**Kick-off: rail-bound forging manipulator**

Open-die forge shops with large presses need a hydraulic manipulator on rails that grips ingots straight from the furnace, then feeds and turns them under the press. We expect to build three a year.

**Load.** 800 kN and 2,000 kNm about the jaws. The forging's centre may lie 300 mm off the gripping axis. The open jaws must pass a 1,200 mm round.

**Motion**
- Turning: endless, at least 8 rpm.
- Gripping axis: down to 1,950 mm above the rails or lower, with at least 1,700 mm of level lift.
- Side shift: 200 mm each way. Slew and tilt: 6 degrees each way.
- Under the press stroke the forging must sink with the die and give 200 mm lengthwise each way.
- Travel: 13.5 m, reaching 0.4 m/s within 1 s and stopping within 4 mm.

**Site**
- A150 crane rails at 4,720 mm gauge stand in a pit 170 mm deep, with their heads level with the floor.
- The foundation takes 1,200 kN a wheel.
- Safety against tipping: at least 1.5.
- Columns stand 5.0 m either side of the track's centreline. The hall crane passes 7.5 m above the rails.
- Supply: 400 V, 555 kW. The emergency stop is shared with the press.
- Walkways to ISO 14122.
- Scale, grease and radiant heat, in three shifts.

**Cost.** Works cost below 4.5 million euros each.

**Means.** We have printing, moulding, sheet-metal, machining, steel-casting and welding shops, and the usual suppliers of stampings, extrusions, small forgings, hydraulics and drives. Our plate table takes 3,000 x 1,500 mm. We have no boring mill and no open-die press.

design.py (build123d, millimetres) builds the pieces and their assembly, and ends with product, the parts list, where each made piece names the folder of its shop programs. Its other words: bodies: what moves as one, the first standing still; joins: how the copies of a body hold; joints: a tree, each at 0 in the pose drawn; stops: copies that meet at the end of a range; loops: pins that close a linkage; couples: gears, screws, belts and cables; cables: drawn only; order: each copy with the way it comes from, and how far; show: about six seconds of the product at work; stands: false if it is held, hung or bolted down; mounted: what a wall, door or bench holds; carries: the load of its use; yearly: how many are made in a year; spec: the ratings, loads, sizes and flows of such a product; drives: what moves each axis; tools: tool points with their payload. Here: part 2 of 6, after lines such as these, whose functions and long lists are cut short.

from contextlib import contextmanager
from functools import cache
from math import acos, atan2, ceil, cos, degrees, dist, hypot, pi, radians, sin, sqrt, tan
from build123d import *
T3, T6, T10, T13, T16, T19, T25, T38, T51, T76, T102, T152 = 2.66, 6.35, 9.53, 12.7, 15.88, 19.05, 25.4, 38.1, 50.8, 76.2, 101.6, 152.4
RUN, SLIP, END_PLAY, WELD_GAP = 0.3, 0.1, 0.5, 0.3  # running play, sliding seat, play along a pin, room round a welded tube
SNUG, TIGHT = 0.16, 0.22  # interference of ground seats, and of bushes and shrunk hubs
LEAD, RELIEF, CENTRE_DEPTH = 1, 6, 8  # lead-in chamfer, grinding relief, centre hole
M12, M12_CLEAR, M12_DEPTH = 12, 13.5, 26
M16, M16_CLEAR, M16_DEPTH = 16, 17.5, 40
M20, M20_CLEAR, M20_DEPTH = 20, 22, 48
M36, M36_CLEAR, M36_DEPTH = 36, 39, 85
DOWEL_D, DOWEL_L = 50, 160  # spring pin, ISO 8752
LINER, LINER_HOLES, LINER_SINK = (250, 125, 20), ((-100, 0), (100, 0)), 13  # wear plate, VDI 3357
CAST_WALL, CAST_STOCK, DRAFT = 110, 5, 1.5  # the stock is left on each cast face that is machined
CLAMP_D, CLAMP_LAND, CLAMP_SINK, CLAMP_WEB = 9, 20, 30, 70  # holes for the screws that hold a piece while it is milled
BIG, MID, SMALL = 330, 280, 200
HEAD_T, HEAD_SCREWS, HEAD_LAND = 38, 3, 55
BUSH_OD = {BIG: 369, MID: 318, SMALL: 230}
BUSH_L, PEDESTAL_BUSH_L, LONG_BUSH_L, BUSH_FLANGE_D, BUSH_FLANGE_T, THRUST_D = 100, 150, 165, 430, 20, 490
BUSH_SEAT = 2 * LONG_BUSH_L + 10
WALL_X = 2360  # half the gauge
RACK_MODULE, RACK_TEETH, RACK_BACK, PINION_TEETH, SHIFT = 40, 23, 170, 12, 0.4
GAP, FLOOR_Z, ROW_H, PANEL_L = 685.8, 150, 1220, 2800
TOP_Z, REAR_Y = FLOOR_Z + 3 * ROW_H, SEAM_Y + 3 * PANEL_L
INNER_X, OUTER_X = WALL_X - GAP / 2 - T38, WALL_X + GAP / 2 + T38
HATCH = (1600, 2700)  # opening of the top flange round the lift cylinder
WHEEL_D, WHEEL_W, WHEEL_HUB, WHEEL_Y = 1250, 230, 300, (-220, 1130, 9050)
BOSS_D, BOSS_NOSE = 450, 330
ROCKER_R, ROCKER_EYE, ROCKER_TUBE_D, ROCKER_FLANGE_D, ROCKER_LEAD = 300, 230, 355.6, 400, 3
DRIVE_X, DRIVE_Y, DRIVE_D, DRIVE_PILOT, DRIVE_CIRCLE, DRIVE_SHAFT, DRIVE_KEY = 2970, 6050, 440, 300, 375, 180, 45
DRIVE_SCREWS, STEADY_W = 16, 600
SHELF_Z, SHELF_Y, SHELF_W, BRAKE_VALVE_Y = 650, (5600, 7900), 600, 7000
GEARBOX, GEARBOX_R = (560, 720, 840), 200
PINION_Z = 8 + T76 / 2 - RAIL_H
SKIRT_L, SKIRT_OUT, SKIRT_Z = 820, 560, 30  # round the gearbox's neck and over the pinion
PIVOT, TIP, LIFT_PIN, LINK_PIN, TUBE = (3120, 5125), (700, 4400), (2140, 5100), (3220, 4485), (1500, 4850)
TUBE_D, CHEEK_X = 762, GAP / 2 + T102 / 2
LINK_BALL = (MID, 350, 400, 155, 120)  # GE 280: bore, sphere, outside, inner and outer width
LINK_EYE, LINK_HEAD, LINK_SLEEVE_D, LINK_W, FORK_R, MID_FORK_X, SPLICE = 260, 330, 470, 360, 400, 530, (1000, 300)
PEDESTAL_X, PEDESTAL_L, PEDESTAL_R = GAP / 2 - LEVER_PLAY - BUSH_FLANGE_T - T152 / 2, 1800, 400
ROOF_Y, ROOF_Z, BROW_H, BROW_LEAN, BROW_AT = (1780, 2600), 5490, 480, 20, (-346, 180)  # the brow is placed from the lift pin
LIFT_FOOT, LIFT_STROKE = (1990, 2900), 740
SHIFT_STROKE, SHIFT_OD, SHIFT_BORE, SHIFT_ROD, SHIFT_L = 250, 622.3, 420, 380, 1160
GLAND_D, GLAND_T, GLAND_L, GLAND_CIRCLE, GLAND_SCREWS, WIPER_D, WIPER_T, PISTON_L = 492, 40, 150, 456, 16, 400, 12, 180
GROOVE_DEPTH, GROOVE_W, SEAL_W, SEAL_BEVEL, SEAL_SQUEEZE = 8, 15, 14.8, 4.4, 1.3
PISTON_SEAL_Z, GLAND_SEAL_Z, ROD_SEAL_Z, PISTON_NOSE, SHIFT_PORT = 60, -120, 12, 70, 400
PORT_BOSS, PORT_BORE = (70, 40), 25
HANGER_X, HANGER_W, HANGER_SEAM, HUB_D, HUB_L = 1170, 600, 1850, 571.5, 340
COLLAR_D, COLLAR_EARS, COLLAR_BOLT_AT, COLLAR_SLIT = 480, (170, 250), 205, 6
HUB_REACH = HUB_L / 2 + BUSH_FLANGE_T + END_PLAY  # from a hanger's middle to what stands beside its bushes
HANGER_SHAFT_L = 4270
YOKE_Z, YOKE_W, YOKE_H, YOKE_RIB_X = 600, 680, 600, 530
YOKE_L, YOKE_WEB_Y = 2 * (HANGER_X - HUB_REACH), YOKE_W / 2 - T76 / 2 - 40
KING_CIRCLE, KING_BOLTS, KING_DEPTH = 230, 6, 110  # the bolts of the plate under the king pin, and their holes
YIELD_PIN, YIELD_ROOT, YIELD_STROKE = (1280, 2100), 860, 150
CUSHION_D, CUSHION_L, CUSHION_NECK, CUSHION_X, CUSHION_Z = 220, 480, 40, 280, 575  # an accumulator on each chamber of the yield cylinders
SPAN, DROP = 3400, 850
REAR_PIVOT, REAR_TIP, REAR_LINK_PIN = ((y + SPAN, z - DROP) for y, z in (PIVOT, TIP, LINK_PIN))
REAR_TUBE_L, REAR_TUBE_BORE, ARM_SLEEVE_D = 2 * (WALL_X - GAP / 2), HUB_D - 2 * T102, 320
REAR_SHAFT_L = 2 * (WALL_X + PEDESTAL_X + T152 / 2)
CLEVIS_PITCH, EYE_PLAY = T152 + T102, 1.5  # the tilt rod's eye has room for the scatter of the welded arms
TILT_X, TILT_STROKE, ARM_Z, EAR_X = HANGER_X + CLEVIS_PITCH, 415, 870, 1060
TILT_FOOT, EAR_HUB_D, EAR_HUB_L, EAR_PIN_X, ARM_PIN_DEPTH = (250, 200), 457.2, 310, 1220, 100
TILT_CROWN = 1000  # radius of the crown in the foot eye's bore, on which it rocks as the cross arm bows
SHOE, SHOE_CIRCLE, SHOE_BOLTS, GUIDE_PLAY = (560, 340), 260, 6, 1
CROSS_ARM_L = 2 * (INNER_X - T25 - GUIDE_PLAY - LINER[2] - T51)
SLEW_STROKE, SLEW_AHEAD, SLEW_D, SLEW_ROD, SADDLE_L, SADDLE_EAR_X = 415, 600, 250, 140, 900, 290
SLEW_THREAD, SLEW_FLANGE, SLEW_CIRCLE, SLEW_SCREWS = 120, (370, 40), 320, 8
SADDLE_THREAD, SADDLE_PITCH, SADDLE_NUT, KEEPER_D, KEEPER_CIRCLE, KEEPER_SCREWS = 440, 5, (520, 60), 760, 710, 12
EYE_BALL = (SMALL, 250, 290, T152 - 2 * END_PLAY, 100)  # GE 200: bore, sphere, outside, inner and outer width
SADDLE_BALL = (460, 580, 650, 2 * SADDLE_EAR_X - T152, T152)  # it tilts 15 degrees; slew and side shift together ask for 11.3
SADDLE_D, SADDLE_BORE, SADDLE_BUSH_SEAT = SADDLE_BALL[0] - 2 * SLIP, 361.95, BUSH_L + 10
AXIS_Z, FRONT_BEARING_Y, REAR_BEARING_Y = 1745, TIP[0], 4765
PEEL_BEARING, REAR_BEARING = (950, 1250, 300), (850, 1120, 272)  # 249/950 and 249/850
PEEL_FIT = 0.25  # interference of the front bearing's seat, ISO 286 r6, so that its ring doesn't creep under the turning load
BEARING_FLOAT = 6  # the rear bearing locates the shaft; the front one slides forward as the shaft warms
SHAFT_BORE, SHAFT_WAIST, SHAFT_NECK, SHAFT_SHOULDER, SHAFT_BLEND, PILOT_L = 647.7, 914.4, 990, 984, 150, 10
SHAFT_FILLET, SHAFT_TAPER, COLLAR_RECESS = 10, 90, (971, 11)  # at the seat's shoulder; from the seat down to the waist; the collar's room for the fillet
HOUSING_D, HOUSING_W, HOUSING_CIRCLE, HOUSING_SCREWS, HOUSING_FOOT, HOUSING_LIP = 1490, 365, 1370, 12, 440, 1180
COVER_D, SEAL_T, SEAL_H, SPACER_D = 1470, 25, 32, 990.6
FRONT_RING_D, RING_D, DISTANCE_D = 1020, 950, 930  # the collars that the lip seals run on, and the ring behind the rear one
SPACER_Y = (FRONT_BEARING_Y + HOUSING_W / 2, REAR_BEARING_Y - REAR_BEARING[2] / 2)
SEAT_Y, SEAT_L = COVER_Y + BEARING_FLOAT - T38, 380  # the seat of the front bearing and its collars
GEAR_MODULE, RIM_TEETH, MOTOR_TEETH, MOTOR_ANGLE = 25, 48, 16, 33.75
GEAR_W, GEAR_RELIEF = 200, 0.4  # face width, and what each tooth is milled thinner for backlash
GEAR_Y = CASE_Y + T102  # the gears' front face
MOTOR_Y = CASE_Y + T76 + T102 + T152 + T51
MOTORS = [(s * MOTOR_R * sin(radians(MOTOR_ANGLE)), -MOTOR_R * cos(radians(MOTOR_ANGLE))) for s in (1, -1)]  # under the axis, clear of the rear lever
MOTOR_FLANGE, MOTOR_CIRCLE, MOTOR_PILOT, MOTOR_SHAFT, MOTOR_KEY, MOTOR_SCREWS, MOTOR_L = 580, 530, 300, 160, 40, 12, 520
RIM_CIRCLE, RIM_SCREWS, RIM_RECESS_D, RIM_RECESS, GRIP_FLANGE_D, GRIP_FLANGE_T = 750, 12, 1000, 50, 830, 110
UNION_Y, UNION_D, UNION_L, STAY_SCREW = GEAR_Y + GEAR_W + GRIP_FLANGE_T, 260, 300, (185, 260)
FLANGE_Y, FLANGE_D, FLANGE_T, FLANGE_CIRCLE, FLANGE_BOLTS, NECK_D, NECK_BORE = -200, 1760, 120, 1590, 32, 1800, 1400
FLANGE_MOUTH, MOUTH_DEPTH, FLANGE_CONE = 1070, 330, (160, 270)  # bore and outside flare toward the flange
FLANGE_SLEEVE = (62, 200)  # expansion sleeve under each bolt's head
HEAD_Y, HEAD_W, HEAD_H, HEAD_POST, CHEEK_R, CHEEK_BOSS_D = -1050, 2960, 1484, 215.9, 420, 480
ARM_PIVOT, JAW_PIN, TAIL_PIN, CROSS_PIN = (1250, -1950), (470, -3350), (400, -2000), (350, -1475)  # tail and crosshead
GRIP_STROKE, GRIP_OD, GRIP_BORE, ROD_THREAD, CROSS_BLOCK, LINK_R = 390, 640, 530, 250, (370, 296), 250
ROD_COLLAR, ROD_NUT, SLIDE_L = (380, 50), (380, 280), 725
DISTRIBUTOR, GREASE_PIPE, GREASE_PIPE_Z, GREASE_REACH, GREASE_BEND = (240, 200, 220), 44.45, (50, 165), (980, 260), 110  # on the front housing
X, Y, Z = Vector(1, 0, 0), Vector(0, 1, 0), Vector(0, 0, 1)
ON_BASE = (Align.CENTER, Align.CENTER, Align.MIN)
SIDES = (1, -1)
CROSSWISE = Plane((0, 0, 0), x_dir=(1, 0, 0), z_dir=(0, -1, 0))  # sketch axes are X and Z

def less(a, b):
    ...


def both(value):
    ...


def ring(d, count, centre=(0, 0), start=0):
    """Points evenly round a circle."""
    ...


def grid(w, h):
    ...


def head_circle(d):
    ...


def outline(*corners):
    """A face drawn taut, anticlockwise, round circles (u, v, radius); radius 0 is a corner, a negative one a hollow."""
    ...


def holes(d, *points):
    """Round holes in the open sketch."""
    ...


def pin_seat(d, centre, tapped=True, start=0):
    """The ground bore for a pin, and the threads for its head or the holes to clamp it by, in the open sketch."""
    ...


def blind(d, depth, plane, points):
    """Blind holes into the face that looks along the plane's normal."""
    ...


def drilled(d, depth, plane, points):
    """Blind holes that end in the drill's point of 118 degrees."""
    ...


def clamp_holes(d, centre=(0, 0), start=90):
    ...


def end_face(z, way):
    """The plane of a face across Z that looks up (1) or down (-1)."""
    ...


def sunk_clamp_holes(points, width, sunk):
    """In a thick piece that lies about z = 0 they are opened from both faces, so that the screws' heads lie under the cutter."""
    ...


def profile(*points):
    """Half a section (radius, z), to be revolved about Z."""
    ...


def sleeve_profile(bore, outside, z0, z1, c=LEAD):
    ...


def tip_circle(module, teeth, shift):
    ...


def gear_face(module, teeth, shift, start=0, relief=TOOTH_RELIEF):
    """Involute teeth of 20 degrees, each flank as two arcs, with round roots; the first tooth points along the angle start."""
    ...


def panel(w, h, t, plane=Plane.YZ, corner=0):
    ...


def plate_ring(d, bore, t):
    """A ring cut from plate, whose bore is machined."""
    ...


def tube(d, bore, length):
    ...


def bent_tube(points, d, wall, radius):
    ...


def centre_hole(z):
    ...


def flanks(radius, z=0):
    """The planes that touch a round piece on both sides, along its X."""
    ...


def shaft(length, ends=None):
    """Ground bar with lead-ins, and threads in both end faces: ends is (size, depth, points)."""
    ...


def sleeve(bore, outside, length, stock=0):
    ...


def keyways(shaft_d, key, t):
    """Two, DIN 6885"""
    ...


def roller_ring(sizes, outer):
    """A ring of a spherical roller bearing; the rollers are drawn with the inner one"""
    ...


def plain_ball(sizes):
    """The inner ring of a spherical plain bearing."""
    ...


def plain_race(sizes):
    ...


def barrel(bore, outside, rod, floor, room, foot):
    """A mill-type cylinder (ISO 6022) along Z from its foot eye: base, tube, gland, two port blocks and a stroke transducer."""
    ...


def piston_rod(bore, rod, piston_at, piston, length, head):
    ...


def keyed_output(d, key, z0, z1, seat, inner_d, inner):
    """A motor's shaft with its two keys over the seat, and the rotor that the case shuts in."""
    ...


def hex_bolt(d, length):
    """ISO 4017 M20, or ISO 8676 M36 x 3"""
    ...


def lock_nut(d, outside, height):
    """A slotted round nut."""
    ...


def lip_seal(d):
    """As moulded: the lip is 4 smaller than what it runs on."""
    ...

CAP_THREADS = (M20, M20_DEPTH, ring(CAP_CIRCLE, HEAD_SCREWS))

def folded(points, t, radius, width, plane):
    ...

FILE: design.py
def make_rocker_boss(stock=0):
    """It is welded inside the skin, and carries one end of the rocker's pin."""
    a, r, c = (MID + RUN) / 2 - stock, BOSS_D / 2, ROCKER_LEAD + stock
    with BuildPart() as part:
        revolve(profile((a + c, -T51), (r, -T51), (r, 0), (a + c, 0), (a, -c), (a, c - T51)))
        blind(M20, T51, Plane.XY, ring(head_circle(MID), HEAD_SCREWS))
    return part.part


BRAKE_VALVE_FEET = (200, 300)
DRIVE_HOLES = ring(DRIVE_CIRCLE, DRIVE_SCREWS, start=180 / DRIVE_SCREWS)


def make_drive_shelf():
    with BuildPart() as part:
        with BuildSketch():
            add(outline((OUTER_X, SHELF_Y[0], 0), (OUTER_X + SHELF_W - 80, SHELF_Y[0] + 80, 80), (OUTER_X + SHELF_W - 80, SHELF_Y[1] - 80, 80), (OUTER_X, SHELF_Y[1], 0)))
            holes(DRIVE_PILOT + RUN, (DRIVE_X, DRIVE_Y))
            holes(M20_CLEAR, *[(DRIVE_X + u, DRIVE_Y + v) for u, v in DRIVE_HOLES])
            holes(M20, *[(DRIVE_X + u, BRAKE_VALVE_Y + v) for u, v in grid(*BRAKE_VALVE_FEET)])
        extrude(amount=T51 / 2, both=True)
    return part.part


def make_drive_steady():
    """It holds the gearbox's neck just above the pinion"""
    with BuildPart() as part:
        with BuildSketch():
            add(outline((OUTER_X, DRIVE_Y - STEADY_W / 2, 0), (DRIVE_X, DRIVE_Y, DRIVE_D / 2), (OUTER_X, DRIVE_Y + STEADY_W / 2, 0)))
            holes(DRIVE_PILOT + RUN, (DRIVE_X, DRIVE_Y))
            clamp_holes(DRIVE_PILOT, (DRIVE_X, DRIVE_Y), 0)
        extrude(amount=T51 / 2, both=True)
    return part.part


def make_shelf_gusset():
    with BuildPart() as part:
        with BuildSketch(CROSSWISE):
            Polygon((0, 0), (0, -420), (60, -420), (460, -60), (460, 0), align=None)
        extrude(amount=T25 / 2, both=True)
    return part.part


DRIVE_ROTOR, DRIVE_MOTOR_R, DRIVE_PORT = (300, (-560, 560)), 180, 250
DRIVE_NECK = PINION_Z + T76 / 2 + 25 - SHELF_Z


def make_travel_drive():
    """Output bearing, planetary gearbox, brake, piston motor and encoder; the flange lies on z = 0, and the case's flat side toward the wall."""
    r, pilot, (rotor, (low, high)), bore, (w, length, h) = DRIVE_D / 2, DRIVE_PILOT / 2, DRIVE_ROTOR, DRIVE_SHAFT / 2 + 15 + RUN / 2, GEARBOX
    with BuildPart() as part:
        for z, tall, inset in ((0, 60, 0), (60, h - 120, 25), (h / 2 - 25, 50, 0), (h - 60, 60, 0)):  # foot, case, joint and lid
            with BuildSketch(Plane.XY.offset(z)), Locations((w / 2 - r, 0)):
                RectangleRounded(w - 2 * inset, length - 2 * inset, GEARBOX_R - inset)
            extrude(amount=tall)
        revolve(profile((0, DRIVE_NECK), (pilot, DRIVE_NECK), (pilot, h), (r - 15, h), (r - 15, h + 90), (DRIVE_MOTOR_R, h + 110), (DRIVE_MOTOR_R, 1220), (55, 1250), (55, 1330), (0, 1330)))
        with Locations((0, 0, 1080)):
            Box(200, 2 * DRIVE_PORT, 150)
        revolve(profile((0, DRIVE_NECK), (bore, DRIVE_NECK), (bore, 120 - END_PLAY), (rotor / 2 + RUN / 2, 120 - END_PLAY), (rotor / 2 + RUN / 2, high + END_PLAY), (0, high + END_PLAY)), mode=Mode.SUBTRACT)
        blind(M20, M20_DEPTH, end_face(0, -1), DRIVE_HOLES)
    return part.part


def make_travel_output():
    return keyed_output(DRIVE_SHAFT, DRIVE_KEY, PINION_Z - T76 / 2 - SHELF_Z, 0, T76, DRIVE_ROTOR[0], (120, DRIVE_ROTOR[1][1]))


def travel_pinion_blank(stock=0):
    with BuildPart() as part:
        with BuildSketch():
            add(gear_face(RACK_MODULE, PINION_TEETH, SHIFT))
            if stock:
                offset(amount=stock, kind=Kind.INTERSECTION)
            holes(DRIVE_SHAFT - SNUG - 2 * stock, (0, 0))
            clamp_holes(DRIVE_SHAFT + 2 * DRIVE_KEY)
        extrude(amount=T76 / 2, both=True)
    return part.part


def make_travel_pinion():
    """Its teeth are finish milled, like the rack's, as no hob is so large"""
    blank = travel_pinion_blank()
    with BuildPart() as part:
        add(blank)
        keyways(DRIVE_SHAFT, DRIVE_KEY, T76)
    return part.part


SKIRT_H = SHELF_Z - T51 - SKIRT_Z
SKIRT_FOLD = [(0, -SKIRT_L / 2), (SKIRT_OUT, -SKIRT_L / 2), (SKIRT_OUT, SKIRT_L / 2), (0, SKIRT_L / 2)], T6, 12, SKIRT_H


def make_drive_skirt():
    """It shuts in the gearbox's neck and the nip between pinion and rack."""
    return folded(*SKIRT_FOLD, Plane.XY)


def make_brake_valve():
    with BuildPart() as part:
        Box(BRAKE_VALVE_FEET[0] + 60, BRAKE_VALVE_FEET[1] + 60, T25, align=ON_BASE)
        Box(200, 220, 300, align=ON_BASE)
        Cylinder(75, 490, align=ON_BASE)
        blind(M20_CLEAR, T25, Plane.XY.offset(T25), grid(*BRAKE_VALVE_FEET))
    return part.part


# ---------------------------------------------------------------- Levers; plates have their pivot at the origin
F_TIP, F_LIFT, F_LINK, F_TUBE = (less(p, PIVOT) for p in (TIP, LIFT_PIN, LINK_PIN, TUBE))
CHEEK_BROW = (-1440, 290, 90)


def make_front_pedestal():
    with BuildPart() as part:
        with BuildSketch(Plane.YZ):
            front = HATCH[1] - PIVOT[0]
            add(outline((0, 0, PEDESTAL_R), (front, TOP_Z - PIVOT[1], 0), (front + PEDESTAL_L, TOP_Z - PIVOT[1], 0)))
            holes(BUSH_OD[BIG], (0, 0))
            clamp_holes(BUSH_OD[BIG])
        extrude(amount=T152 / 2, both=True)
    return part.part


PEDESTAL_WEB_H = 800


def make_pedestal_web():
    return panel(2 * PEDESTAL_X - T152, PEDESTAL_WEB_H, T51, CROSSWISE)


def make_rear_pedestal():
    with BuildPart() as part:
        with BuildSketch(Plane.YZ):
            add(outline((0, 0, 310), (-600, TOP_Z - REAR_PIVOT[1], 0), (600, TOP_Z - REAR_PIVOT[1], 0)))
            pin_seat(BIG, (0, 0), tapped=False)
        extrude(amount=T152 / 2, both=True)
    return part.part


def make_torque_tube():
    return tube(TUBE_D, TUBE_D - 2 * T76, 2 * (WALL_X - GAP / 2 - T102))


def make_inner_cheek():
    with BuildPart() as part:
        with BuildSketch(Plane.YZ):
            add(outline((*F_TUBE, 440), (*F_LINK, LINK_EYE), (0, 0, 380), CHEEK_BROW))
            holes(BIG + RUN, (0, 0))
            pin_seat(MID, F_LIFT, tapped=False)
            pin_seat(MID, F_LINK, tapped=False)
        extrude(amount=T102 / 2, both=True)
    return part.part


def make_outer_cheek():
    with BuildPart() as part:
        with BuildSketch(Plane.YZ):
            add(outline(CHEEK_BROW, (-1280, -160, 90), (-560, -410, 200), (650, -330, 200), (720, 160, 150), (380, 260, 150)))
            pin_seat(BIG, (0, 0))
            pin_seat(MID, F_LIFT)
        extrude(amount=T102 / 2, both=True)
    return part.part


def make_lever_roof():
    return panel(GAP, ROOF_Y[1] - ROOF_Y[0], T76, Plane.XY)


def make_lever_brow():
    """It hands the outer cheek's share of the lift force to the torque tube."""
    return panel(GAP, BROW_H, T152, CROSSWISE)


def make_link_arm():
    with BuildPart() as part:
        with BuildSketch(Plane.YZ):
            add(outline((*F_TUBE, 480), (*F_LINK, LINK_EYE)))
            holes(TUBE_D + WELD_GAP, F_TUBE)
            pin_seat(MID, F_LINK)
        extrude(amount=T102 / 2, both=True)
    return part.part


def make_link_boss():
    return plate_ring(BOSS_D, MID + RUN, T51)


def fork(radius, bore, bushed=False):
    with BuildPart() as part:
        with BuildSketch(Plane.YZ):
            add(outline((*F_TUBE, 480), (*F_TIP, radius)))
            holes(TUBE_D + WELD_GAP, F_TUBE)
            holes(bore, F_TIP)
            if bushed:
                clamp_holes(bore, F_TIP)
        extrude(amount=T102 / 2, both=True)
    return part.part


def make_middle_fork():
    return fork(FORK_R, SHIFT_OD + WELD_GAP)


def make_outer_fork():
    return fork(HANGER_W / 2, BUSH_OD[BIG], bushed=True)


GLAND_HOLES = ring(GLAND_CIRCLE, GLAND_SCREWS, start=180 / GLAND_SCREWS)
PORT_FACE, SHIFT_PORTS = Plane.YZ.offset(SHIFT_OD / 2), [(0, way * SHIFT_PORT) for way in SIDES]


def make_shift_barrel():
    with BuildPart() as part:
        Cylinder(SHIFT_OD / 2, SHIFT_L)
        Hole(SHIFT_BORE / 2)
        for way in SIDES:
            blind(M16, M16_DEPTH, Plane((0, 0, way * SHIFT_L / 2), x_dir=(1, 0, 0), z_dir=(0, 0, way)), GLAND_HOLES)
        blind(PORT_BORE, SHIFT_OD / 2, PORT_FACE, SHIFT_PORTS)
    return part.part


def make_port_boss():
    """Its foot is a saddle on the barrel, whose axis is X."""
    with BuildPart() as part:
        Cylinder(PORT_BOSS[0] / 2, SHIFT_OD / 2 + PORT_BOSS[1], align=ON_BASE)
        Hole(PORT_BORE / 2)
        Cylinder(SHIFT_OD / 2, SHIFT_L, rotation=(0, 90, 0), mode=Mode.SUBTRACT)
    return part.part


def make_shift_sensor():
    """It stands on the middle fork and looks at the hanger"""
    with BuildPart() as part:
        Box(60, 60, 80, align=ON_BASE)
        Cylinder(20, 130, align=ON_BASE)
    return part.part


GROOVE_D, ROD_GROOVE_D = SHIFT_BORE - 2 * GROOVE_DEPTH, SHIFT_ROD + 2 * GROOVE_DEPTH


def groove(rim, floor, z):
    """Corners of a seal's groove, from low to high."""
    return [(rim, z - GROOVE_W / 2), (floor / 2, z - GROOVE_W / 2), (floor / 2, z + GROOVE_W / 2), (rim, z + GROOVE_W / 2)]


def make_shift_gland():
    """It guides the piston's rod, and holds the seal to the barrel, the rod seal and the wiper."""
    a, b, f, w = (SHIFT_ROD + RUN) / 2, (SHIFT_BORE - RUN) / 2, GLAND_D / 2, WIPER_D / 2
    with BuildPart() as part:
        revolve(profile((a + LEAD, -GLAND_L), (b - LEAD, -GLAND_L), (b, 3 - GLAND_L), *groove(b, GROOVE_D, GLAND_SEAL_Z), (b, 0), (f, 0), (f, GLAND_T),
                        (w, GLAND_T), (w, GLAND_T - WIPER_T), (a, GLAND_T - WIPER_T), *groove(a, ROD_GROOVE_D, ROD_SEAL_Z)[::-1], (a, LEAD - GLAND_L)))
        blind(M16_CLEAR, GLAND_T, Plane.XY.offset(GLAND_T), GLAND_HOLES)
    return part.part


SHIFT_ROD_L, ROD_LEAD = HANGER_X - HUB_REACH, (3, 12)


def make_shift_piston(stock=0):
    """Piston and hollow rod in one. Two stand back to back on z = 0 and push the hangers; the shaft slides through them, and meets no seal."""
    a, r, b, nose = (BIG + RUN) / 2, SHIFT_ROD / 2, SHIFT_BORE / 2 - END_PLAY, GROOVE_D / 2 - 2  # the nose leaves the port open at the end of the stroke
    (deep, long), end = ROD_LEAD, SHIFT_ROD_L
    with BuildPart() as part:
        revolve(profile((a, 0), (b - LEAD, 0), (b, LEAD), *groove(b, GROOVE_D, PISTON_SEAL_Z), (b, PISTON_L - PISTON_NOSE), (nose, PISTON_L - PISTON_NOSE + 10), (nose, PISTON_L),
                        (r - 1, PISTON_L), (r - 1, PISTON_L + RELIEF), (r + stock, PISTON_L + RELIEF), (r + stock, end - long * (1 + stock / deep)), (r - deep, end), (a, end)))
    return part.part


def seal(bore, outside):
    """As moulded: what it seals against squeezes it."""
    with BuildPart() as part:
        revolve(sleeve_profile(bore, outside, -SEAL_W / 2, SEAL_W / 2, SEAL_BEVEL))
    return part.part


def make_piston_seal():
    return seal(GROOVE_D, SHIFT_BORE + 2 * SEAL_SQUEEZE)


def make_rod_seal():
    return seal(SHIFT_ROD - 2 * SEAL_SQUEEZE, ROD_GROOVE_D)


def make_wiper():
    return sleeve(SHIFT_ROD - 2 * SEAL_SQUEEZE, WIPER_D, WIPER_T)


def make_hanger_shaft():
    return shaft(HANGER_SHAFT_L)


COLLAR_SEAT, COLLAR_SCREWS = Plane((COLLAR_BOLT_AT, COLLAR_EARS[0] / 2, 0), x_dir=X, z_dir=Y), [(0, way * T25) for way in SIDES]


def plain_collar(stock=0):
    (w, reach), r = COLLAR_EARS, COLLAR_D / 2
    with BuildPart() as part:
        with BuildSketch():
            Circle(r)
            Rectangle(reach, w, align=(Align.MIN, Align.CENTER))
            with Locations((COLLAR_BOLT_AT - M20, w / 2)):
                Rectangle(r, r, align=Align.MIN, mode=Mode.SUBTRACT)  # seat for the screws' heads
            Rectangle(reach, COLLAR_SLIT, align=(Align.MIN, Align.CENTER), mode=Mode.SUBTRACT)
            holes(BIG + SLIP - 2 * stock, (0, 0))
            clamp_holes(BIG, start=60)
        extrude(amount=T102 / 2, both=True)
    return part.part


def make_shaft_collar():
    """Two screws draw it shut on the shaft, which it takes along with the hanger."""
    blank = plain_collar()
    with BuildPart() as part:
        add(blank)
        blind(M20_CLEAR, COLLAR_EARS[0] / 2, COLLAR_SEAT, COLLAR_SCREWS)
        blind(M20, COLLAR_EARS[0] / 2 + M20_DEPTH + 10, COLLAR_SEAT, COLLAR_SCREWS)
    return part.part


def make_hanger_hub():
    return tube(HUB_D, BUSH_OD[BIG], HUB_L)


def make_upper_hanger():
    seam = HANGER_SEAM - TIP[1]
    with BuildPart() as part:
        with BuildSketch(Plane.YZ):
            w = HANGER_W / 2
            add(outline((0, 0, FORK_R), (-w - 600, -800, -600), (-w, seam, 0), (w, seam, 0), (w + 600, -800, -600)))
            holes(HUB_D + WELD_GAP, (0, 0))
        extrude(amount=T152 / 2, both=True)
    return part.part


def make_lower_hanger():
    """The seam lies where the side force bends the hanger least; two splice plates bridge it"""
    seam = HANGER_SEAM - YOKE_Z
    with BuildPart() as part:
        with BuildSketch(Plane.YZ):
            w = HANGER_W / 2
            add(outline((0, 0, FORK_R), (w + 600, 800, -600), (w, seam, 0), (-w, seam, 0), (-w - 600, 800, -600)))
            holes(HUB_D + WELD_GAP, (0, 0))
        extrude(amount=T152 / 2, both=True)
    return part.part


def make_splice_plate():
    """Fillet welded all round; its ends taper, so that it takes up its load gently."""
    u, v = SPLICE[0] / 2, SPLICE[1] / 2
    half = [(u - 200, -v), (u, -50), (u, 50), (u - 200, v)]
    with BuildPart() as part:
        with BuildSketch(Plane.YZ):
            Polygon(*half, *[(-a, -b) for a, b in half], align=None)
        extrude(amount=T51 / 2, both=True)
    return part.part


def make_yield_lug():
    with BuildPart() as part:
        with BuildSketch(Plane.YZ):
            root = YIELD_ROOT - YIELD_PIN[0]
            add(outline((0, 0, 190), (root + 40, 150, 40), (root + 40, -450, 40)))
            pin_seat(SMALL, (0, 0))
        extrude(amount=T51 / 2, both=True)
    return part.part


def make_yoke_plate():
    with BuildPart() as part:
        with BuildSketch():
            Rectangle(YOKE_L - 2 * T102, YOKE_W)
            holes(BUSH_OD[BIG], (0, 0))
            holes(M36_CLEAR, (YOKE_RIB_X, 0), (-YOKE_RIB_X, 0))
        extrude(amount=T102 / 2, both=True)
    return part.part


def make_yoke_web():
    return panel(YOKE_L - 2 * T102, YOKE_H - 2 * T102, T76, CROSSWISE)


def make_yoke_end():
    with BuildPart() as part:
        with BuildSketch(Plane.YZ):
            RectangleRounded(YOKE_W, YOKE_H, 20)
            pin_seat(BIG, (0, 0), tapped=False)
        extrude(amount=T102 / 2, both=True)
    return part.part


def make_yoke_rib():
    with BuildPart() as part:
        with BuildSketch(Plane.YZ):
            Rectangle(2 * YOKE_WEB_Y - T76, YOKE_H - 2 * T102)
            pin_seat(BIG, (0, 0), tapped=False)
        extrude(amount=T102 / 2, both=True)
        Cylinder(M36_CLEAR / 2, YOKE_H, mode=Mode.SUBTRACT)
    return part.part


KING_L = YOKE_H + 2 * BUSH_FLANGE_T + END_PLAY
KING_Z = YOKE_Z + YOKE_H / 2 + BUSH_FLANGE_T
KING_HEAD = AXIS_Z - HOUSING_D / 2 - KING_Z
KING_HOLES = ring(KING_CIRCLE, KING_BOLTS)


def make_king_pin():
    r, head = BIG / 2, THRUST_D / 2
    with BuildPart() as part:
        revolve(profile(*centre_hole(-KING_L), (r - 3, -KING_L), (r, 3 - KING_L), (r, -RELIEF), (r - 1, -RELIEF), (r - 1, 0), (head, 0), (head, KING_HEAD - 3), (head - 3, KING_HEAD), (0, KING_HEAD)))
        blind(M36, KING_DEPTH, end_face(-KING_L, -1), KING_HOLES)
    return part.part

def make_king_plate():
    """It holds the peel down on the yoke when the tongs are set down on the die"""
    r = BUSH_FLANGE_D / 2
    with BuildPart() as part:
        revolve(profile((0, 0), (r, 0), (r, T76 - 3), (r - 3, T76), (0, T76)))
        blind(M36_CLEAR, T76, Plane.XY.offset(T76), KING_HOLES)
    return part.part


def make_rear_tube():
    with BuildPart() as part:
        Cylinder(HUB_D / 2, REAR_TUBE_L)
        Hole(REAR_TUBE_BORE / 2)
        for way in SIDES:
            blind(BUSH_OD[BIG], BUSH_SEAT, Plane((0, 0, way * REAR_TUBE_L / 2), z_dir=(0, 0, way)), [(0, 0)])
    return part.part


def make_rear_shaft():
    return shaft(REAR_SHAFT_L + END_PLAY, CAP_THREADS)


def make_rear_arm():
    """Its root is a saddle on the tube."""
    slope = degrees(atan2(-F_TIP[1], -F_TIP[0]))
    with BuildPart() as part:
        with BuildSketch(Plane.YZ):
            add(outline((0, 0, 400), (*F_TIP, 230)))
            holes(HUB_D + WELD_GAP, (0, 0))
            Rectangle(500, 1000, rotation=slope, align=(Align.MIN, Align.CENTER), mode=Mode.SUBTRACT)
            holes(ARM_SLEEVE_D + WELD_GAP, F_TIP)
        extrude(amount=T102 / 2, both=True)
    return part.part


def make_arm_sleeve():
    """It is welded into the rear arm's tip, and takes the pin."""
    with BuildPart() as part:
        with BuildSketch():
            Circle(ARM_SLEEVE_D / 2)
            pin_seat(SMALL, (0, 0))
        extrude(amount=T102 / 2, both=True)
    return part.part


def make_rear_link_arm():
    with BuildPart() as part:
        with BuildSketch(Plane.YZ):
            add(outline((0, 0, 400), (*F_LINK, LINK_EYE)))
            holes(HUB_D + WELD_GAP, (0, 0))
            pin_seat(MID, F_LINK)
        extrude(amount=T102 / 2, both=True)
    return part.part


LINK_L, LINK_HALF = hypot(SPAN, DROP), hypot(SPAN, DROP) / 2


def make_link_half():
    """Two are welded to one parallel link between two splice plates"""
    with BuildPart() as part:
        with BuildSketch(Plane.YZ):
            w = LINK_W / 2
            add(outline((0, 0, LINK_HEAD), (600, -w - 500, -500), (LINK_HALF, -w, 0), (LINK_HALF, w, 0), (600, w + 500, -500)))
            holes(LINK_SLEEVE_D + WELD_GAP, (0, 0))
        extrude(amount=T152 / 2, both=True)
    return part.part


def make_link_sleeve(stock=0):
    """It is welded into the link's eye, and takes the spherical bearing"""
    a, r, z, lead = (LINK_BALL[2] - SNUG) / 2 - stock, LINK_SLEEVE_D / 2, T152 / 2, LEAD + stock
    with BuildPart() as part:
        revolve(profile((a + lead, -z), (r, -z), (r, z), (a + lead, z), (a, z - lead), (a, lead - z)))
    return part.part


def make_link_ball():
    return plain_ball(LINK_BALL)


def make_link_race():
    return plain_race(LINK_BALL)


# ---------------------------------------------------------------- Cylinders
LIFT_FLOOR, LIFT_PISTON, TILT_FLOOR, TILT_PISTON, YIELD_FLOOR, YIELD_PISTON = 430, 200, 370, 160, 400, 160
LIFT_BORE, LIFT_OD, TILT_BORE, TILT_OD, YIELD_BORE, YIELD_OD, SLIM_ROD = 450, 560, 250, 320, 220, 280, 140
SEAT_VALVE, SEAT_VALVE_AT = (100, 90, 100), (0, -350, 320)


def make_lift_barrel():
    """A spring-closed seat valve under the lower port block shuts off the springing line"""
    body = barrel(LIFT_BORE, LIFT_OD, MID, LIFT_FLOOR, LIFT_STROKE + LIFT_PISTON, (250, WHEEL_HUB, MID + RUN))
    with BuildPart() as part:
        add(body)
        with Locations(SEAT_VALVE_AT):
            Box(*SEAT_VALVE)
    return part.part


def make_lift_rod():
    return piston_rod(LIFT_BORE, MID, LIFT_FLOOR, LIFT_PISTON, dist(LIFT_FOOT, LIFT_PIN), (260, WHEEL_HUB, MID + RUN))


def make_tilt_barrel():
    """Its crowned foot eye rocks sideways on its cross pins as the cross arm bows, but cannot turn round the arm."""
    body = barrel(TILT_BORE, TILT_OD, SLIM_ROD, TILT_FLOOR, 2 * TILT_STROKE + TILT_PISTON, (*TILT_FOOT, MID))
    r, w = (BIG + SLIP) / 2, TILT_FOOT[1] / 2 + 10
    rim = r + TILT_CROWN - sqrt(TILT_CROWN**2 - w**2)
    with BuildPart() as part:
        add(body)
        with BuildSketch(Plane.XZ):
            with BuildLine():
                ThreePointArc((-w, rim), (0, r), (w, rim))
                Polyline((w, rim), (w, 0), (-w, 0), (-w, rim))
            make_face()
        revolve(axis=Axis.X, mode=Mode.SUBTRACT)
        Cylinder(DOWEL_D / 2, 3 * TILT_FOOT[0], rotation=(90, 0, 0), mode=Mode.SUBTRACT)
    return part.part


def make_tilt_rod():
    return piston_rod(TILT_BORE, SLIM_ROD, TILT_FLOOR + TILT_STROKE, TILT_PISTON, REAR_TIP[1] - ARM_Z, (200, T152 - 2 * EYE_PLAY, SMALL + RUN))


def make_yield_barrel():
    return barrel(YIELD_BORE, YIELD_OD, SLIM_ROD, YIELD_FLOOR, 2 * YIELD_STROKE + YIELD_PISTON, (200, EYE_BALL[4], EYE_BALL[2] - SNUG))


def make_yield_rod():
    return piston_rod(YIELD_BORE, SLIM_ROD, YIELD_FLOOR + YIELD_STROKE, YIELD_PISTON, dist(YIELD_PIN, REAR_TIP), (200, EYE_BALL[4], EYE_BALL[2] - SNUG))


def make_yield_accumulator():
    """It lies along Z beside the barrel, whose axis is the origin, on a saddle; its oil port looks down."""
    r, (low, high) = CUSHION_D / 2, both(CUSHION_L / 2)
    with BuildPart() as part:
        with Locations((CUSHION_X, 0, 0)):
            Cylinder(r, CUSHION_L)
        fillet(part.edges().filter_by(GeomType.CIRCLE), r - 40)
        with Locations((CUSHION_X, 0, low), (CUSHION_X, 0, high)):
            Cylinder(30, 2 * CUSHION_NECK)
        Box(CUSHION_X, 80, 200, align=(Align.MIN, Align.CENTER, Align.CENTER))
        Cylinder(YIELD_OD / 2, CUSHION_L, mode=Mode.SUBTRACT)
    return part.part


def cushion(place, way):
    """Where the accumulator of the cap side (1) or the rod side (-1) lies on a yield cylinder."""
    return place * Pos(0, 0, CUSHION_Z) * flipped(way)


def make_eye_ball():
    return plain_ball(EYE_BALL)


def make_eye_race():
    return plain_race(EYE_BALL)


SHOE_HOLES, SHOE_LINERS = ring(SHOE_CIRCLE, SHOE_BOLTS), [way * (SHOE[0] - LINER[1]) / 2 for way in SIDES]
SHOE_THREADS = [(u, v) for u in SHOE_LINERS for v, _ in LINER_HOLES]
ARM_PINS = [plane for x in (EAR_PIN_X, TILT_X) for s in SIDES for plane in flanks(BIG / 2, s * x)]


def make_cross_arm():
    bar = shaft(CROSS_ARM_L, (M20, M20_DEPTH, SHOE_HOLES))
    with BuildPart() as part:
        add(bar)
        for plane in ARM_PINS:
            drilled(DOWEL_D, ARM_PIN_DEPTH, plane, [(0, 0)])
    return part.part


def make_guide_shoe():
    """It hands the slew force to the wall, through two liners."""
    with BuildPart() as part:
        with BuildSketch():
            RectangleRounded(*SHOE, 20)
            holes(M20_CLEAR, *SHOE_HOLES)
        extrude(amount=T51)
        blind(M12, M12_DEPTH, Plane.XY.offset(T51), SHOE_THREADS)
    return part.part


SLEW_HOLES = ring(SLEW_CIRCLE, SLEW_SCREWS, start=180 / SLEW_SCREWS)


def ear(bore, radius, small_bore, small_radius, t, threads=()):
    with BuildPart() as part:
        with BuildSketch(Plane.YZ):
            add(outline((0, 0, radius), (-SLEW_AHEAD, 0, small_radius)))
            holes(bore + WELD_GAP, (0, 0))
            holes(small_bore, (-SLEW_AHEAD, 0))
            for u, v in threads:
                holes(M20, (u - SLEW_AHEAD, v))
        extrude(amount=t / 2, both=True)
    return part.part


def make_arm_ear():
    return ear(EAR_HUB_D, 290, SLEW_THREAD + 2, 165, T102)


EAR_HUB_PIN = EAR_PIN_X - (EAR_X - T102 / 2 + EAR_HUB_L / 2)


def make_ear_hub():
    """Its length takes the ear's tilt, and two cross pins take the thrust."""
    with BuildPart() as part:
        Cylinder(EAR_HUB_D / 2, EAR_HUB_L)
        Hole((BIG + SLIP) / 2)
        for plane in flanks(EAR_HUB_D / 2, EAR_HUB_PIN):
            blind(DOWEL_D, EAR_HUB_D / 2, plane, [(0, 0)])
    return part.part


def make_saddle_ear():
    return ear(SADDLE_D, 320, SLEW_D + RUN, 200, T152, SLEW_HOLES)


SADDLE_SEAT = SADDLE_BALL[3] / 2
SADDLE_THREAD_Z = (SADDLE_SEAT + 10, SADDLE_SEAT + SADDLE_NUT[1] + 10)


def make_saddle():
    """The ball is clamped between its welded ear and a nut."""
    a, r, t, z, (start, end) = BUSH_OD[BIG] / 2, SADDLE_D / 2, SADDLE_THREAD / 2, SADDLE_L / 2, SADDLE_THREAD_Z
    bore, seat = SADDLE_BORE / 2, z - SADDLE_BUSH_SEAT
    with BuildPart() as part:
        revolve(profile((a, -z), (r - LEAD, -z), (r, 3 - z), (r, SADDLE_SEAT - 5), (r - LEAD, SADDLE_SEAT - 2), (t - 6, SADDLE_SEAT - 2), (t - 6, start), (t, start), (t, end),
                        (t - 4, end + 4), (t - 4, z - 3), (t - 5, z), (a, z), (a, seat), (bore, seat), (bore, -seat), (a, -seat)))
    return part.part


def make_saddle_nut():
    return lock_nut(SADDLE_THREAD, *SADDLE_NUT)


def make_saddle_ball():
    return plain_ball(SADDLE_BALL)


def make_saddle_race():
    return plain_race(SADDLE_BALL)


KEEPER_HOLES = ring(KEEPER_CIRCLE, KEEPER_SCREWS, start=15)


def make_race_keeper():
    with BuildPart() as part:
        with BuildSketch():
            Circle(KEEPER_D / 2)
            holes(SADDLE_BALL[2] - 30, (0, 0))
            holes(M20_CLEAR, *KEEPER_HOLES)
        extrude(amount=T25)
    return part.part


SLEW_BORE, SLEW_PISTON = 200, 100
SLEW_SHOULDER = EAR_X - T102 / 2
SLEW_END = SLEW_SHOULDER + T102 + SLEW_THREAD + 5


def make_slew_barrel():
    """Its flange is screwed to the saddle's ear."""
    room, r, a, f = SLEW_STROKE + SLEW_PISTON / 2, SLEW_D / 2, (SLEW_ROD + RUN) / 2, SLEW_FLANGE[0] / 2
    face = -SADDLE_EAR_X - T152 / 2
    with BuildPart() as part:
        revolve(profile((a, -room - 90), (r, -room - 90), (r, face - SLEW_FLANGE[1]), (f, face - SLEW_FLANGE[1]), (f, face), (r, face), (r, room + 90), (a, room + 90), (a, room),
                        (SLEW_BORE / 2, room), (SLEW_BORE / 2, -room), (a, -room)))
        blind(M20_CLEAR, SLEW_FLANGE[1], Plane.XY.offset(face), SLEW_HOLES)
        blind(32, 30, Plane.ZX.offset(r), [(way * (room + 45), 0) for way in SIDES])  # ports
    return part.part


def make_slew_rod():
    with BuildPart() as part:
        Cylinder(SLEW_THREAD / 2, 2 * SLEW_END)
        Cylinder(SLEW_ROD / 2, 2 * SLEW_SHOULDER)
        Cylinder((SLEW_BORE - RUN) / 2, SLEW_PISTON)
    return part.part


def make_slew_nut():
    return lock_nut(SLEW_THREAD, 170, SLEW_THREAD)


# ---------------------------------------------------------------- Peel; round pieces have the peel's axis as Z, and X up (the gear case: X down)
HOUSING_HOLES = ring(HOUSING_CIRCLE, HOUSING_SCREWS, start=15)
CASE_HOLES = [p for p in HOUSING_HOLES if p[0] < HOUSING_CIRCLE * 0.2]
CASE_TIES = [(950, 0), (330, 655), (330, -655)]  # bolts round the motors
CASE_PLUGS = [(-585, 130), (880, 100)]  # to fill and to drain the gear oil
CASE_DOWELS = [p for p in ring(HOUSING_CIRCLE, HOUSING_SCREWS) if -0.3 * HOUSING_CIRCLE < p[0] < 1]
RIM_HOLES, RIM_DOWELS, RIM_FLOOR = ring(RIM_CIRCLE, RIM_SCREWS, start=15), ring(RIM_CIRCLE, 4), RIM_RECESS + PILOT_L
HOUSING_CLAMPS = grid(HOUSING_CIRCLE * cos(radians(30)), HOUSING_CIRCLE * sin(radians(30)))
MOTOR_AT = [(-up, side) for side, up in MOTORS]
SPIGOT_D, SPIGOT_L, SEAT_Z = NECK_BORE - RUN, 15, FLANGE_Y - SEAT_Y
JOURNAL_Z, SHAFT_END = FLANGE_Y - SPACER_Y[1], FLANGE_Y - GEAR_Y - RIM_FLOOR
SEAT_D, JOURNAL_D = PEEL_BEARING[0] + PEEL_FIT, REAR_BEARING[0] + SNUG
FLANGE_HOLES = ring(FLANGE_CIRCLE, FLANGE_BOLTS)
SHAFT_INSIDE = [(SHAFT_BORE / 2, SHAFT_END), (SHAFT_BORE / 2, -MOUTH_DEPTH), (FLANGE_MOUTH / 2, SPIGOT_L)]


def shaft_section(stock=0):
    """Radius and z. The flange's face lies on z = 0, and its spigot centres the head; the front bearing passes freely over the waist."""
    r, neck, seat, waist, journal, shoulder = FLANGE_D / 2, SHAFT_NECK / 2, SEAT_D / 2 + stock, SHAFT_WAIST / 2, JOURNAL_D / 2 + stock, SEAT_Z - stock
    roots = [(neck + FLANGE_CONE[0], -FLANGE_T), (neck, -FLANGE_T - FLANGE_CONE[1])]
    seat_end = SEAT_Z - SEAT_L + stock * SHAFT_TAPER / (SEAT_D / 2 - waist)
    with BuildSketch() as section:
        Polygon((SPIGOT_D / 2, SPIGOT_L), (SPIGOT_D / 2, 0), (r, 0), (r, -FLANGE_T), *roots, (SHAFT_SHOULDER / 2, shoulder), (seat, shoulder), (seat, seat_end),
                (waist, SEAT_Z - SEAT_L - SHAFT_TAPER), (waist, JOURNAL_Z - stock), (journal, JOURNAL_Z - stock), (journal, SHAFT_END), *SHAFT_INSIDE, align=None)
        for corners, radius in ((roots, SHAFT_BLEND), ([(seat, shoulder)], SHAFT_FILLET - stock)):
            fillet([v for v in section.vertices() if min(dist((v.X, v.Y), corner) for corner in corners) < 1], radius)
    return section.face()


def make_hollow_shaft():
    """One quenched and tempered piece from flange to journal, as each turn reverses its bending. Cast, as there is no open-die press"""
    section, end = Plane.XZ * shaft_section(), end_face(SHAFT_END, -1)
    with BuildPart() as part:
        revolve(section)
        blind(M36_CLEAR, FLANGE_T, Plane.XY, FLANGE_HOLES)
        blind(M36, M36_DEPTH + PILOT_L, end, RIM_HOLES)
        drilled(DOWEL_D, DOWEL_L / 2, end, RIM_DOWELS)
    return part.part


FLANGE_BOLT_L = FLANGE_T + 60


def make_flange_bolt():
    """Drawn with its sleeve, whose foot lies on z = 0."""
    bolt = hex_bolt(M36, FLANGE_BOLT_L + FLANGE_SLEEVE[1])
    with BuildPart() as part:
        Cylinder(FLANGE_SLEEVE[0] / 2, FLANGE_SLEEVE[1], align=ON_BASE)
        with Locations((0, 0, FLANGE_SLEEVE[1])):
            add(bolt)
    return part.part


def make_bearing_collar():
    """The lip seal runs on its ground rim."""
    return plate_ring(RING_D, REAR_BEARING[0] + RUN, T102)


def make_distance_ring(t=RIM_RECESS):
    """It is ground to suit, so that the gear rim clamps the rear bearing."""
    return tube(DISTANCE_D, REAR_BEARING[0] + 3, t)


def front_collar_blank():
    return plate_ring(FRONT_RING_D, PEEL_BEARING[0], T38)


def make_front_collar():
    """One is shrunk on at each side of the front bearing, with its recess away from it; the lip seal runs on the first."""
    blank = front_collar_blank()
    with BuildPart() as part:
        add(blank)
        blind(*COLLAR_RECESS, end_face(T38 / 2, 1), [(0, 0)])
    return part.part


def make_peel_bearing_inner():
    return roller_ring(PEEL_BEARING, False)


def make_peel_bearing_outer():
    return roller_ring(PEEL_BEARING, True)


def make_rear_bearing_inner():
    return roller_ring(REAR_BEARING, False)


def make_rear_bearing_outer():
    return roller_ring(REAR_BEARING, True)


def make_lip_seal():
    return lip_seal(RING_D)


def make_front_seal():
    return lip_seal(FRONT_RING_D)


def make_case_seal():
    return lip_seal(GRIP_FLANGE_D)


def housing_body(width, foot, stock=0):
    """The casting before its bore and foot are cored."""
    r = HOUSING_D / 2
    with BuildPart() as part:
        with BuildSketch():
            add(outline((0, 0, r), (-r, foot / 2, 15), (-r, -foot / 2, 15))) if foot else Circle(r)
        extrude(amount=width / 2 + stock, both=True, taper=DRAFT)
    return part.part


def housing_holes(width):
    """Bolts hold what lies against each face, and spring pins take its shear and torque."""
    for way in SIDES:
        face = Plane((0, 0, way * width / 2), x_dir=(1, 0, 0), z_dir=(0, 0, way))
        drilled(DOWEL_D, DOWEL_L - T76, face, CASE_DOWELS)
        blind(M36, M36_DEPTH + 25, face, HOUSING_HOLES)
    sunk_clamp_holes(HOUSING_CLAMPS, width, (width - CLAMP_WEB) / 2)


HOUSING_SEAT = PEEL_BEARING[2] + BEARING_FLOAT


def make_bearing_housing():
    body = housing_body(HOUSING_W, HOUSING_FOOT)
    with BuildPart() as part:
        add(body)
        split(bisect_by=Plane.YZ.offset(-HOUSING_D / 2))  # the foot
        Hole(HOUSING_LIP / 2)
        blind(PEEL_BEARING[1] + SLIP, HOUSING_SEAT, Plane((0, 0, -HOUSING_W / 2), z_dir=-Z), [(0, 0)])
        housing_holes(HOUSING_W)
    return part.part


def make_rear_housing():
    body = housing_body(REAR_BEARING[2], 0)
    with BuildPart() as part:
        add(body)
        Hole((REAR_BEARING[1] + SLIP) / 2)
        housing_holes(REAR_BEARING[2])
    return part.part


def make_grease_distributor():
    """Its saddle lies on the housing, whose axis is Y."""
    w, length, h = DISTRIBUTOR
    with BuildPart() as part:
        with Locations((0, 0, -20)):
            Box(w, length, h + 20, align=ON_BASE)
        with Locations(*[(x, 0, h) for x in both(w / 4)]):
            Cylinder(25, 50, align=ON_BASE)
        with Locations((0, 0, -HOUSING_D / 2)):
            Cylinder(HOUSING_D / 2, length, rotation=(90, 0, 0), mode=Mode.SUBTRACT)
    return part.part


GREASE_PATH = [(DISTRIBUTOR[0] / 2, 0, 0), (GREASE_REACH[0], 0, 0), (*GREASE_REACH, 0)]


def make_housing_pipe():
    return bent_tube(GREASE_PATH, GREASE_PIPE, T6, GREASE_BEND)


def housing_plate(bore, t):
    with BuildPart() as part:
        with BuildSketch():
            Circle(COVER_D / 2)
            holes(bore, (0, 0))
            holes(M36_CLEAR, *HOUSING_HOLES)
            holes(DOWEL_D, *CASE_DOWELS)
        extrude(amount=t)
    return part.part


def make_bearing_cover():
    return housing_plate(FRONT_RING_D + 2 * SEAL_H, T76)


def make_spacer_flange():
    return housing_plate(SPACER_D + WELD_GAP, T102)


SPACER_IN = 20  # how far the tube enters each flange


def make_spacer_tube():
    return tube(SPACER_D, SPACER_D - 2 * T25, SPACER_Y[1] - SPACER_Y[0] - 2 * (T102 - SPACER_IN))


LUG_REACH, LUG_HOLLOW_R, LUG_HOLLOW_ANGLE = 900, 185, 12  # the slew cylinder swings up into the hollow as the peel tilts


def make_spacer_ring():
    """It keeps the tube round where the lug ends."""
    return tube(SPACER_D + 260, SPACER_D + WELD_GAP, T76)


def make_saddle_lug():
    top, back, r = AXIS_Z - SPACER_D / 2 - ARM_Z, SPACER_Y[1] - T102 - REAR_TIP[0], SADDLE_BALL[2] / 2 + 85
    hollow = -SLEW_AHEAD * cos(radians(LUG_HOLLOW_ANGLE)), SLEW_AHEAD * sin(radians(LUG_HOLLOW_ANGLE))
    with BuildPart() as part:
        with BuildSketch(Plane.YZ):
            add(outline((0, 0, r), (back, 0, 0), (back, top + 60, 0), (-LUG_REACH, top + 60, 0), (-LUG_REACH, top - 120, 0), (*hollow, -LUG_HOLLOW_R)))
            with Locations((0, top)):
                Rectangle(2000, 200, align=(Align.CENTER, Align.MIN), mode=Mode.SUBTRACT)
            holes(SADDLE_BALL[2] + SLIP, (0, 0))
            clamp_holes(SADDLE_BALL[2])
        extrude(amount=T152 / 2, both=True)
        for way in SIDES:
            blind(M20, M20_DEPTH, Plane((way * T152 / 2, 0, 0), x_dir=Y, z_dir=X * way), KEEPER_HOLES)
    return part.part


def case_outline():
    (up, side), r = MOTOR_AT[0], MOTOR_FLANGE / 2 + 10
    return outline((0, 0, COVER_D / 2), (up, -side, r), (CASE_TIES[0][0] + 50 - r, 0, r), (up, side, r))


def make_case_plate():
    with BuildPart() as part:
        with BuildSketch():
            add(case_outline())
            holes(RING_D + 2 * SEAL_H, (0, 0))
            holes(M36_CLEAR, *HOUSING_HOLES)
            holes(M36, *CASE_TIES)
            holes(DOWEL_D, *CASE_DOWELS)
        extrude(amount=T76)
    return part.part


def case_layer(t):
    (up, side), r = MOTOR_AT[0], GEAR_MODULE * (MOTOR_TEETH / 2 + 1.6)
    with BuildPart() as part:
        with BuildSketch():
            add(case_outline())
            Circle(GEAR_MODULE * (RIM_TEETH / 2 + 1.1), mode=Mode.SUBTRACT)
            add(outline((up, -side, r), (up, side, r)), mode=Mode.SUBTRACT)
            holes(M36_CLEAR, *CASE_HOLES, *CASE_TIES)
            holes(DOWEL_D, *CASE_DOWELS)
        extrude(amount=t)
    return part.part


def make_case_ring():
    return case_layer(T102)


def make_case_frame():
    """The gears dip in oil; the motor plate is bedded on it with sealant."""
    return case_layer(T152)


def make_motor_plate():
    with BuildPart() as part:
        with BuildSketch():
            add(case_outline())
            holes(GRIP_FLANGE_D + 2 * SEAL_H, (0, 0))
            holes(M36, *CASE_PLUGS)
            holes(MOTOR_PILOT + RUN, *MOTOR_AT)
            holes(M36_CLEAR, *CASE_HOLES, *CASE_TIES)
            holes(DOWEL_D, *CASE_DOWELS)
            holes(M20, *[p for s, at in zip(SIDES, MOTOR_AT) for p in ring(MOTOR_CIRCLE, MOTOR_SCREWS, at, s * MOTOR_ANGLE)])
        extrude(amount=T51)
    return part.part


RIM_GEAR, MOTOR_GEAR = (GEAR_MODULE, RIM_TEETH, -SHIFT, 0, GEAR_RELIEF), (GEAR_MODULE, MOTOR_TEETH, SHIFT, 0, GEAR_RELIEF)
RIM_SEAT, RIM_PILOT, PINION_CLAMPS = DISTANCE_D + 6, REAR_BEARING[0] + RUN, ring(260, 4, start=45)


def make_gear_rim():
    """Its teeth and the pinions' are milled from the solid, as the hob ends at module 6"""
    with BuildPart() as part:
        with BuildSketch():
            add(gear_face(*RIM_GEAR))
            holes(GRIP_OD + SLIP, (0, 0))
            holes(M36_CLEAR, *RIM_HOLES)
            holes(DOWEL_D, *RIM_DOWELS)
        extrude(amount=GEAR_W / 2, both=True)
        with Locations((0, 0, -GEAR_W / 2)):
            Cone(RIM_RECESS_D / 2, (RIM_RECESS_D - RIM_RECESS) / 2, RIM_RECESS - CAST_STOCK, align=ON_BASE, mode=Mode.SUBTRACT)  # the web is thinner than the toothed rim
        for d, depth in ((RIM_SEAT, RIM_RECESS), (RIM_PILOT, RIM_FLOOR)):
            blind(d, depth, end_face(-GEAR_W / 2, -1), [(0, 0)])
    return part.part


def rotation_pinion_blank(stock=0):
    return sleeve(MOTOR_SHAFT - SNUG, tip_circle(*MOTOR_GEAR[:3]) + 3 * LEAD, GEAR_W, stock)


def make_rotation_pinion():
    blank = rotation_pinion_blank()
    with BuildPart() as part:
        add(blank)
        extrude(gear_face(*MOTOR_GEAR), amount=GEAR_W, both=True, mode=Mode.INTERSECT)
        keyways(MOTOR_SHAFT, MOTOR_KEY, GEAR_W)
        sunk_clamp_holes(PINION_CLAMPS, GEAR_W, (GEAR_W - CLAMP_WEB) / 2)
    return part.part


MOTOR_ROTOR = (380, (70, 280))


def make_rotation_motor():
    """Radial piston motor with its brake behind; the flange lies on z = 0."""
    (rotor, (low, high)), bore, f = MOTOR_ROTOR, MOTOR_SHAFT / 2 + 15 + RUN / 2, MOTOR_FLANGE / 2
    with BuildPart() as part:
        revolve(profile((bore, -T51), (MOTOR_PILOT / 2, -T51), (MOTOR_PILOT / 2, 0), (f, 0), (f, 40), (235, 40), (235, 320), (210, 345), (210, MOTOR_L - 20), (190, MOTOR_L), (0, MOTOR_L),
                        (0, high + END_PLAY), (rotor / 2 + RUN / 2, high + END_PLAY), (rotor / 2 + RUN / 2, low - END_PLAY), (bore, low - END_PLAY)))
        blind(M20_CLEAR, 40, Plane.XY.offset(40), ring(MOTOR_CIRCLE, MOTOR_SCREWS))
    return part.part


def make_rotation_rotor():
    return keyed_output(MOTOR_SHAFT, MOTOR_KEY, GEAR_Y - MOTOR_Y, 0, GEAR_W, *MOTOR_ROTOR)


GRIP_ROOM, GRIP_PISTON, GRIP_WALL = 250, 200, 200  # from the flange to the first piston, a piston's length, the wall before each chamber
GRIP_Y = GEAR_Y + GEAR_W
GRIP_FLOORS = [-GRIP_ROOM - k * (GRIP_PISTON + GRIP_STROKE + GRIP_WALL) for k in (0, 1)]


def make_grip_barrel():
    """Two chambers in tandem. Its flange lies on z = 0; it reaches forward inside the hollow shaft."""
    room, r = GRIP_PISTON + GRIP_STROKE, GRIP_OD / 2
    front = GRIP_FLOORS[1] - room - GRIP_WALL
    with BuildPart() as part:
        revolve(profile((0, front), (r - 20, front), (r, front + 50), (r, 0), (GRIP_FLANGE_D / 2, 0), (GRIP_FLANGE_D / 2, GRIP_FLANGE_T), (0, GRIP_FLANGE_T)))
        blind(MID + RUN, -front, Plane.XY.offset(GRIP_FLOORS[0]), [(0, 0)])
        for z in GRIP_FLOORS:
            blind(GRIP_BORE, room, Plane.XY.offset(z), [(0, 0)])
        blind(M36_CLEAR, GRIP_FLANGE_T, Plane.XY.offset(GRIP_FLANGE_T), RIM_HOLES)
        blind(M20, M20_DEPTH, Plane.XY.offset(GRIP_FLANGE_T), ring(UNION_D + 70, 4, start=45))
    return part.part


CROSS_BLOCKS, CROSS_FACE = 3, CROSS_PIN[1] - LINK_R
ROD_SHOULDER = CROSS_FACE + CROSS_BLOCKS * T152 - GRIP_Y
ROD_END = CROSS_FACE - ROD_NUT[1] - 10 - GRIP_Y


def make_grip_rod():
    t, c, back = ROD_THREAD / 2, ROD_COLLAR[0] / 2, ROD_SHOULDER + ROD_COLLAR[1]
    with BuildPart() as part:
        revolve(profile((0, ROD_END), (t, ROD_END), (t, ROD_SHOULDER), (c, ROD_SHOULDER), (c, back), (MID / 2, back), (MID / 2, -GRIP_ROOM), (0, -GRIP_ROOM)))
        with Locations(*[(0, 0, z - GRIP_PISTON / 2) for z in GRIP_FLOORS]):
            Cylinder((GRIP_BORE - RUN) / 2, GRIP_PISTON)
    return part.part


def make_rod_nut():
    """Its jack bolts clamp the crosshead to the rod's collar with 11 MN, more than the cylinder pulls, so the thread feels little of each grip."""
    d, h = ROD_NUT
    with BuildPart() as part:
        revolve(sleeve_profile(ROD_THREAD, d, 0, h, 4))
        with BuildSketch(Plane.XY.offset(h)), PolarLocations((ROD_THREAD + d) / 4, 18):
            RegularPolygon(15, 6, major_radius=False)
        extrude(amount=35)
    return part.part


def make_union_rotor():
    with BuildPart() as part:
        revolve(profile((0, 0), (UNION_D / 2 + 60, 0), (UNION_D / 2 + 60, 40), (70, 40), (70, 140), (90, 140), (90, 240), (70, 240), (70, UNION_L), (0, UNION_L)))
        blind(M20_CLEAR, 40, Plane.XY.offset(40), ring(UNION_D + 70, 4, start=45))
    return part.part


def make_union_housing():
    """With the absolute encoder on its end."""
    p = RUN / 2
    with BuildPart() as part:
        revolve(profile((70 + p, 70), (UNION_D / 2, 70), (UNION_D / 2, UNION_L + 30), (50, UNION_L + 30), (50, UNION_L + 130), (0, UNION_L + 130), (0, UNION_L + 1), (70 + p, UNION_L + 1),
                        (70 + p, 240 + p), (90 + p, 240 + p), (90 + p, 140 - p), (70 + p, 140 - p)))
        with Locations((15 - STAY_SCREW[0], 0, STAY_SCREW[1] - 40)):
            Box(120, 100, 80)
        blind(M20, M20_DEPTH, Plane.XY.offset(STAY_SCREW[1]), [(-STAY_SCREW[0], 0)])
    return part.part


STAY_REACH = UNION_Y + STAY_SCREW[1] - MOTOR_Y
STAY_FOLD = [(-560, 0), (-560, STAY_REACH + T13 / 2), (-UNION_D / 2 - 10, STAY_REACH + T13 / 2)], T13, 25, 100


def make_union_stay():
    strip = folded(*STAY_FOLD, CROSSWISE)
    with BuildPart() as part:
        add(strip)
        blind(M20_CLEAR, T13, Plane.XY.offset(STAY_REACH + T13), [(-STAY_SCREW[0], 0)])
    return part.part


# ---------------------------------------------------------------- Tongs
NECK_L, NECK_FOOT = FLANGE_Y - HEAD_Y, (1200, 70)  # bore and height of the foot that it stands on
NECK_CLAMPS = ring(NECK_FOOT[0] + 3 * CLAMP_LAND, 4, start=45)


def neck_inside(stock=0):
    r, a, (foot, high) = NECK_D / 2, NECK_BORE / 2 - stock, NECK_FOOT
    return [(foot / 2, -NECK_L), (foot / 2, high - NECK_L), (HEAD_H / 2 - 65, high - NECK_L), (r - 125, -400), (r - 145, -200), (a, 1.35 * stock - 125), (a, stock)]

def neck_profile(stock=0):
    """The bolt face lies on z = 0, and the neck narrows toward the head."""
    r = NECK_D / 2
    return profile(*neck_inside(stock)[::-1], (HEAD_H / 2, -NECK_L), (r - 25, -420), (r, 0), *([(r - stock / 5, stock)] if stock else []))


def make_head_neck():
    with BuildPart() as part:
        revolve(neck_profile())
        blind(M36, M36_DEPTH, Plane.XY, FLANGE_HOLES)
        blind(CLAMP_D, NECK_FOOT[1], end_face(-NECK_L, -1), NECK_CLAMPS)
    return part.part
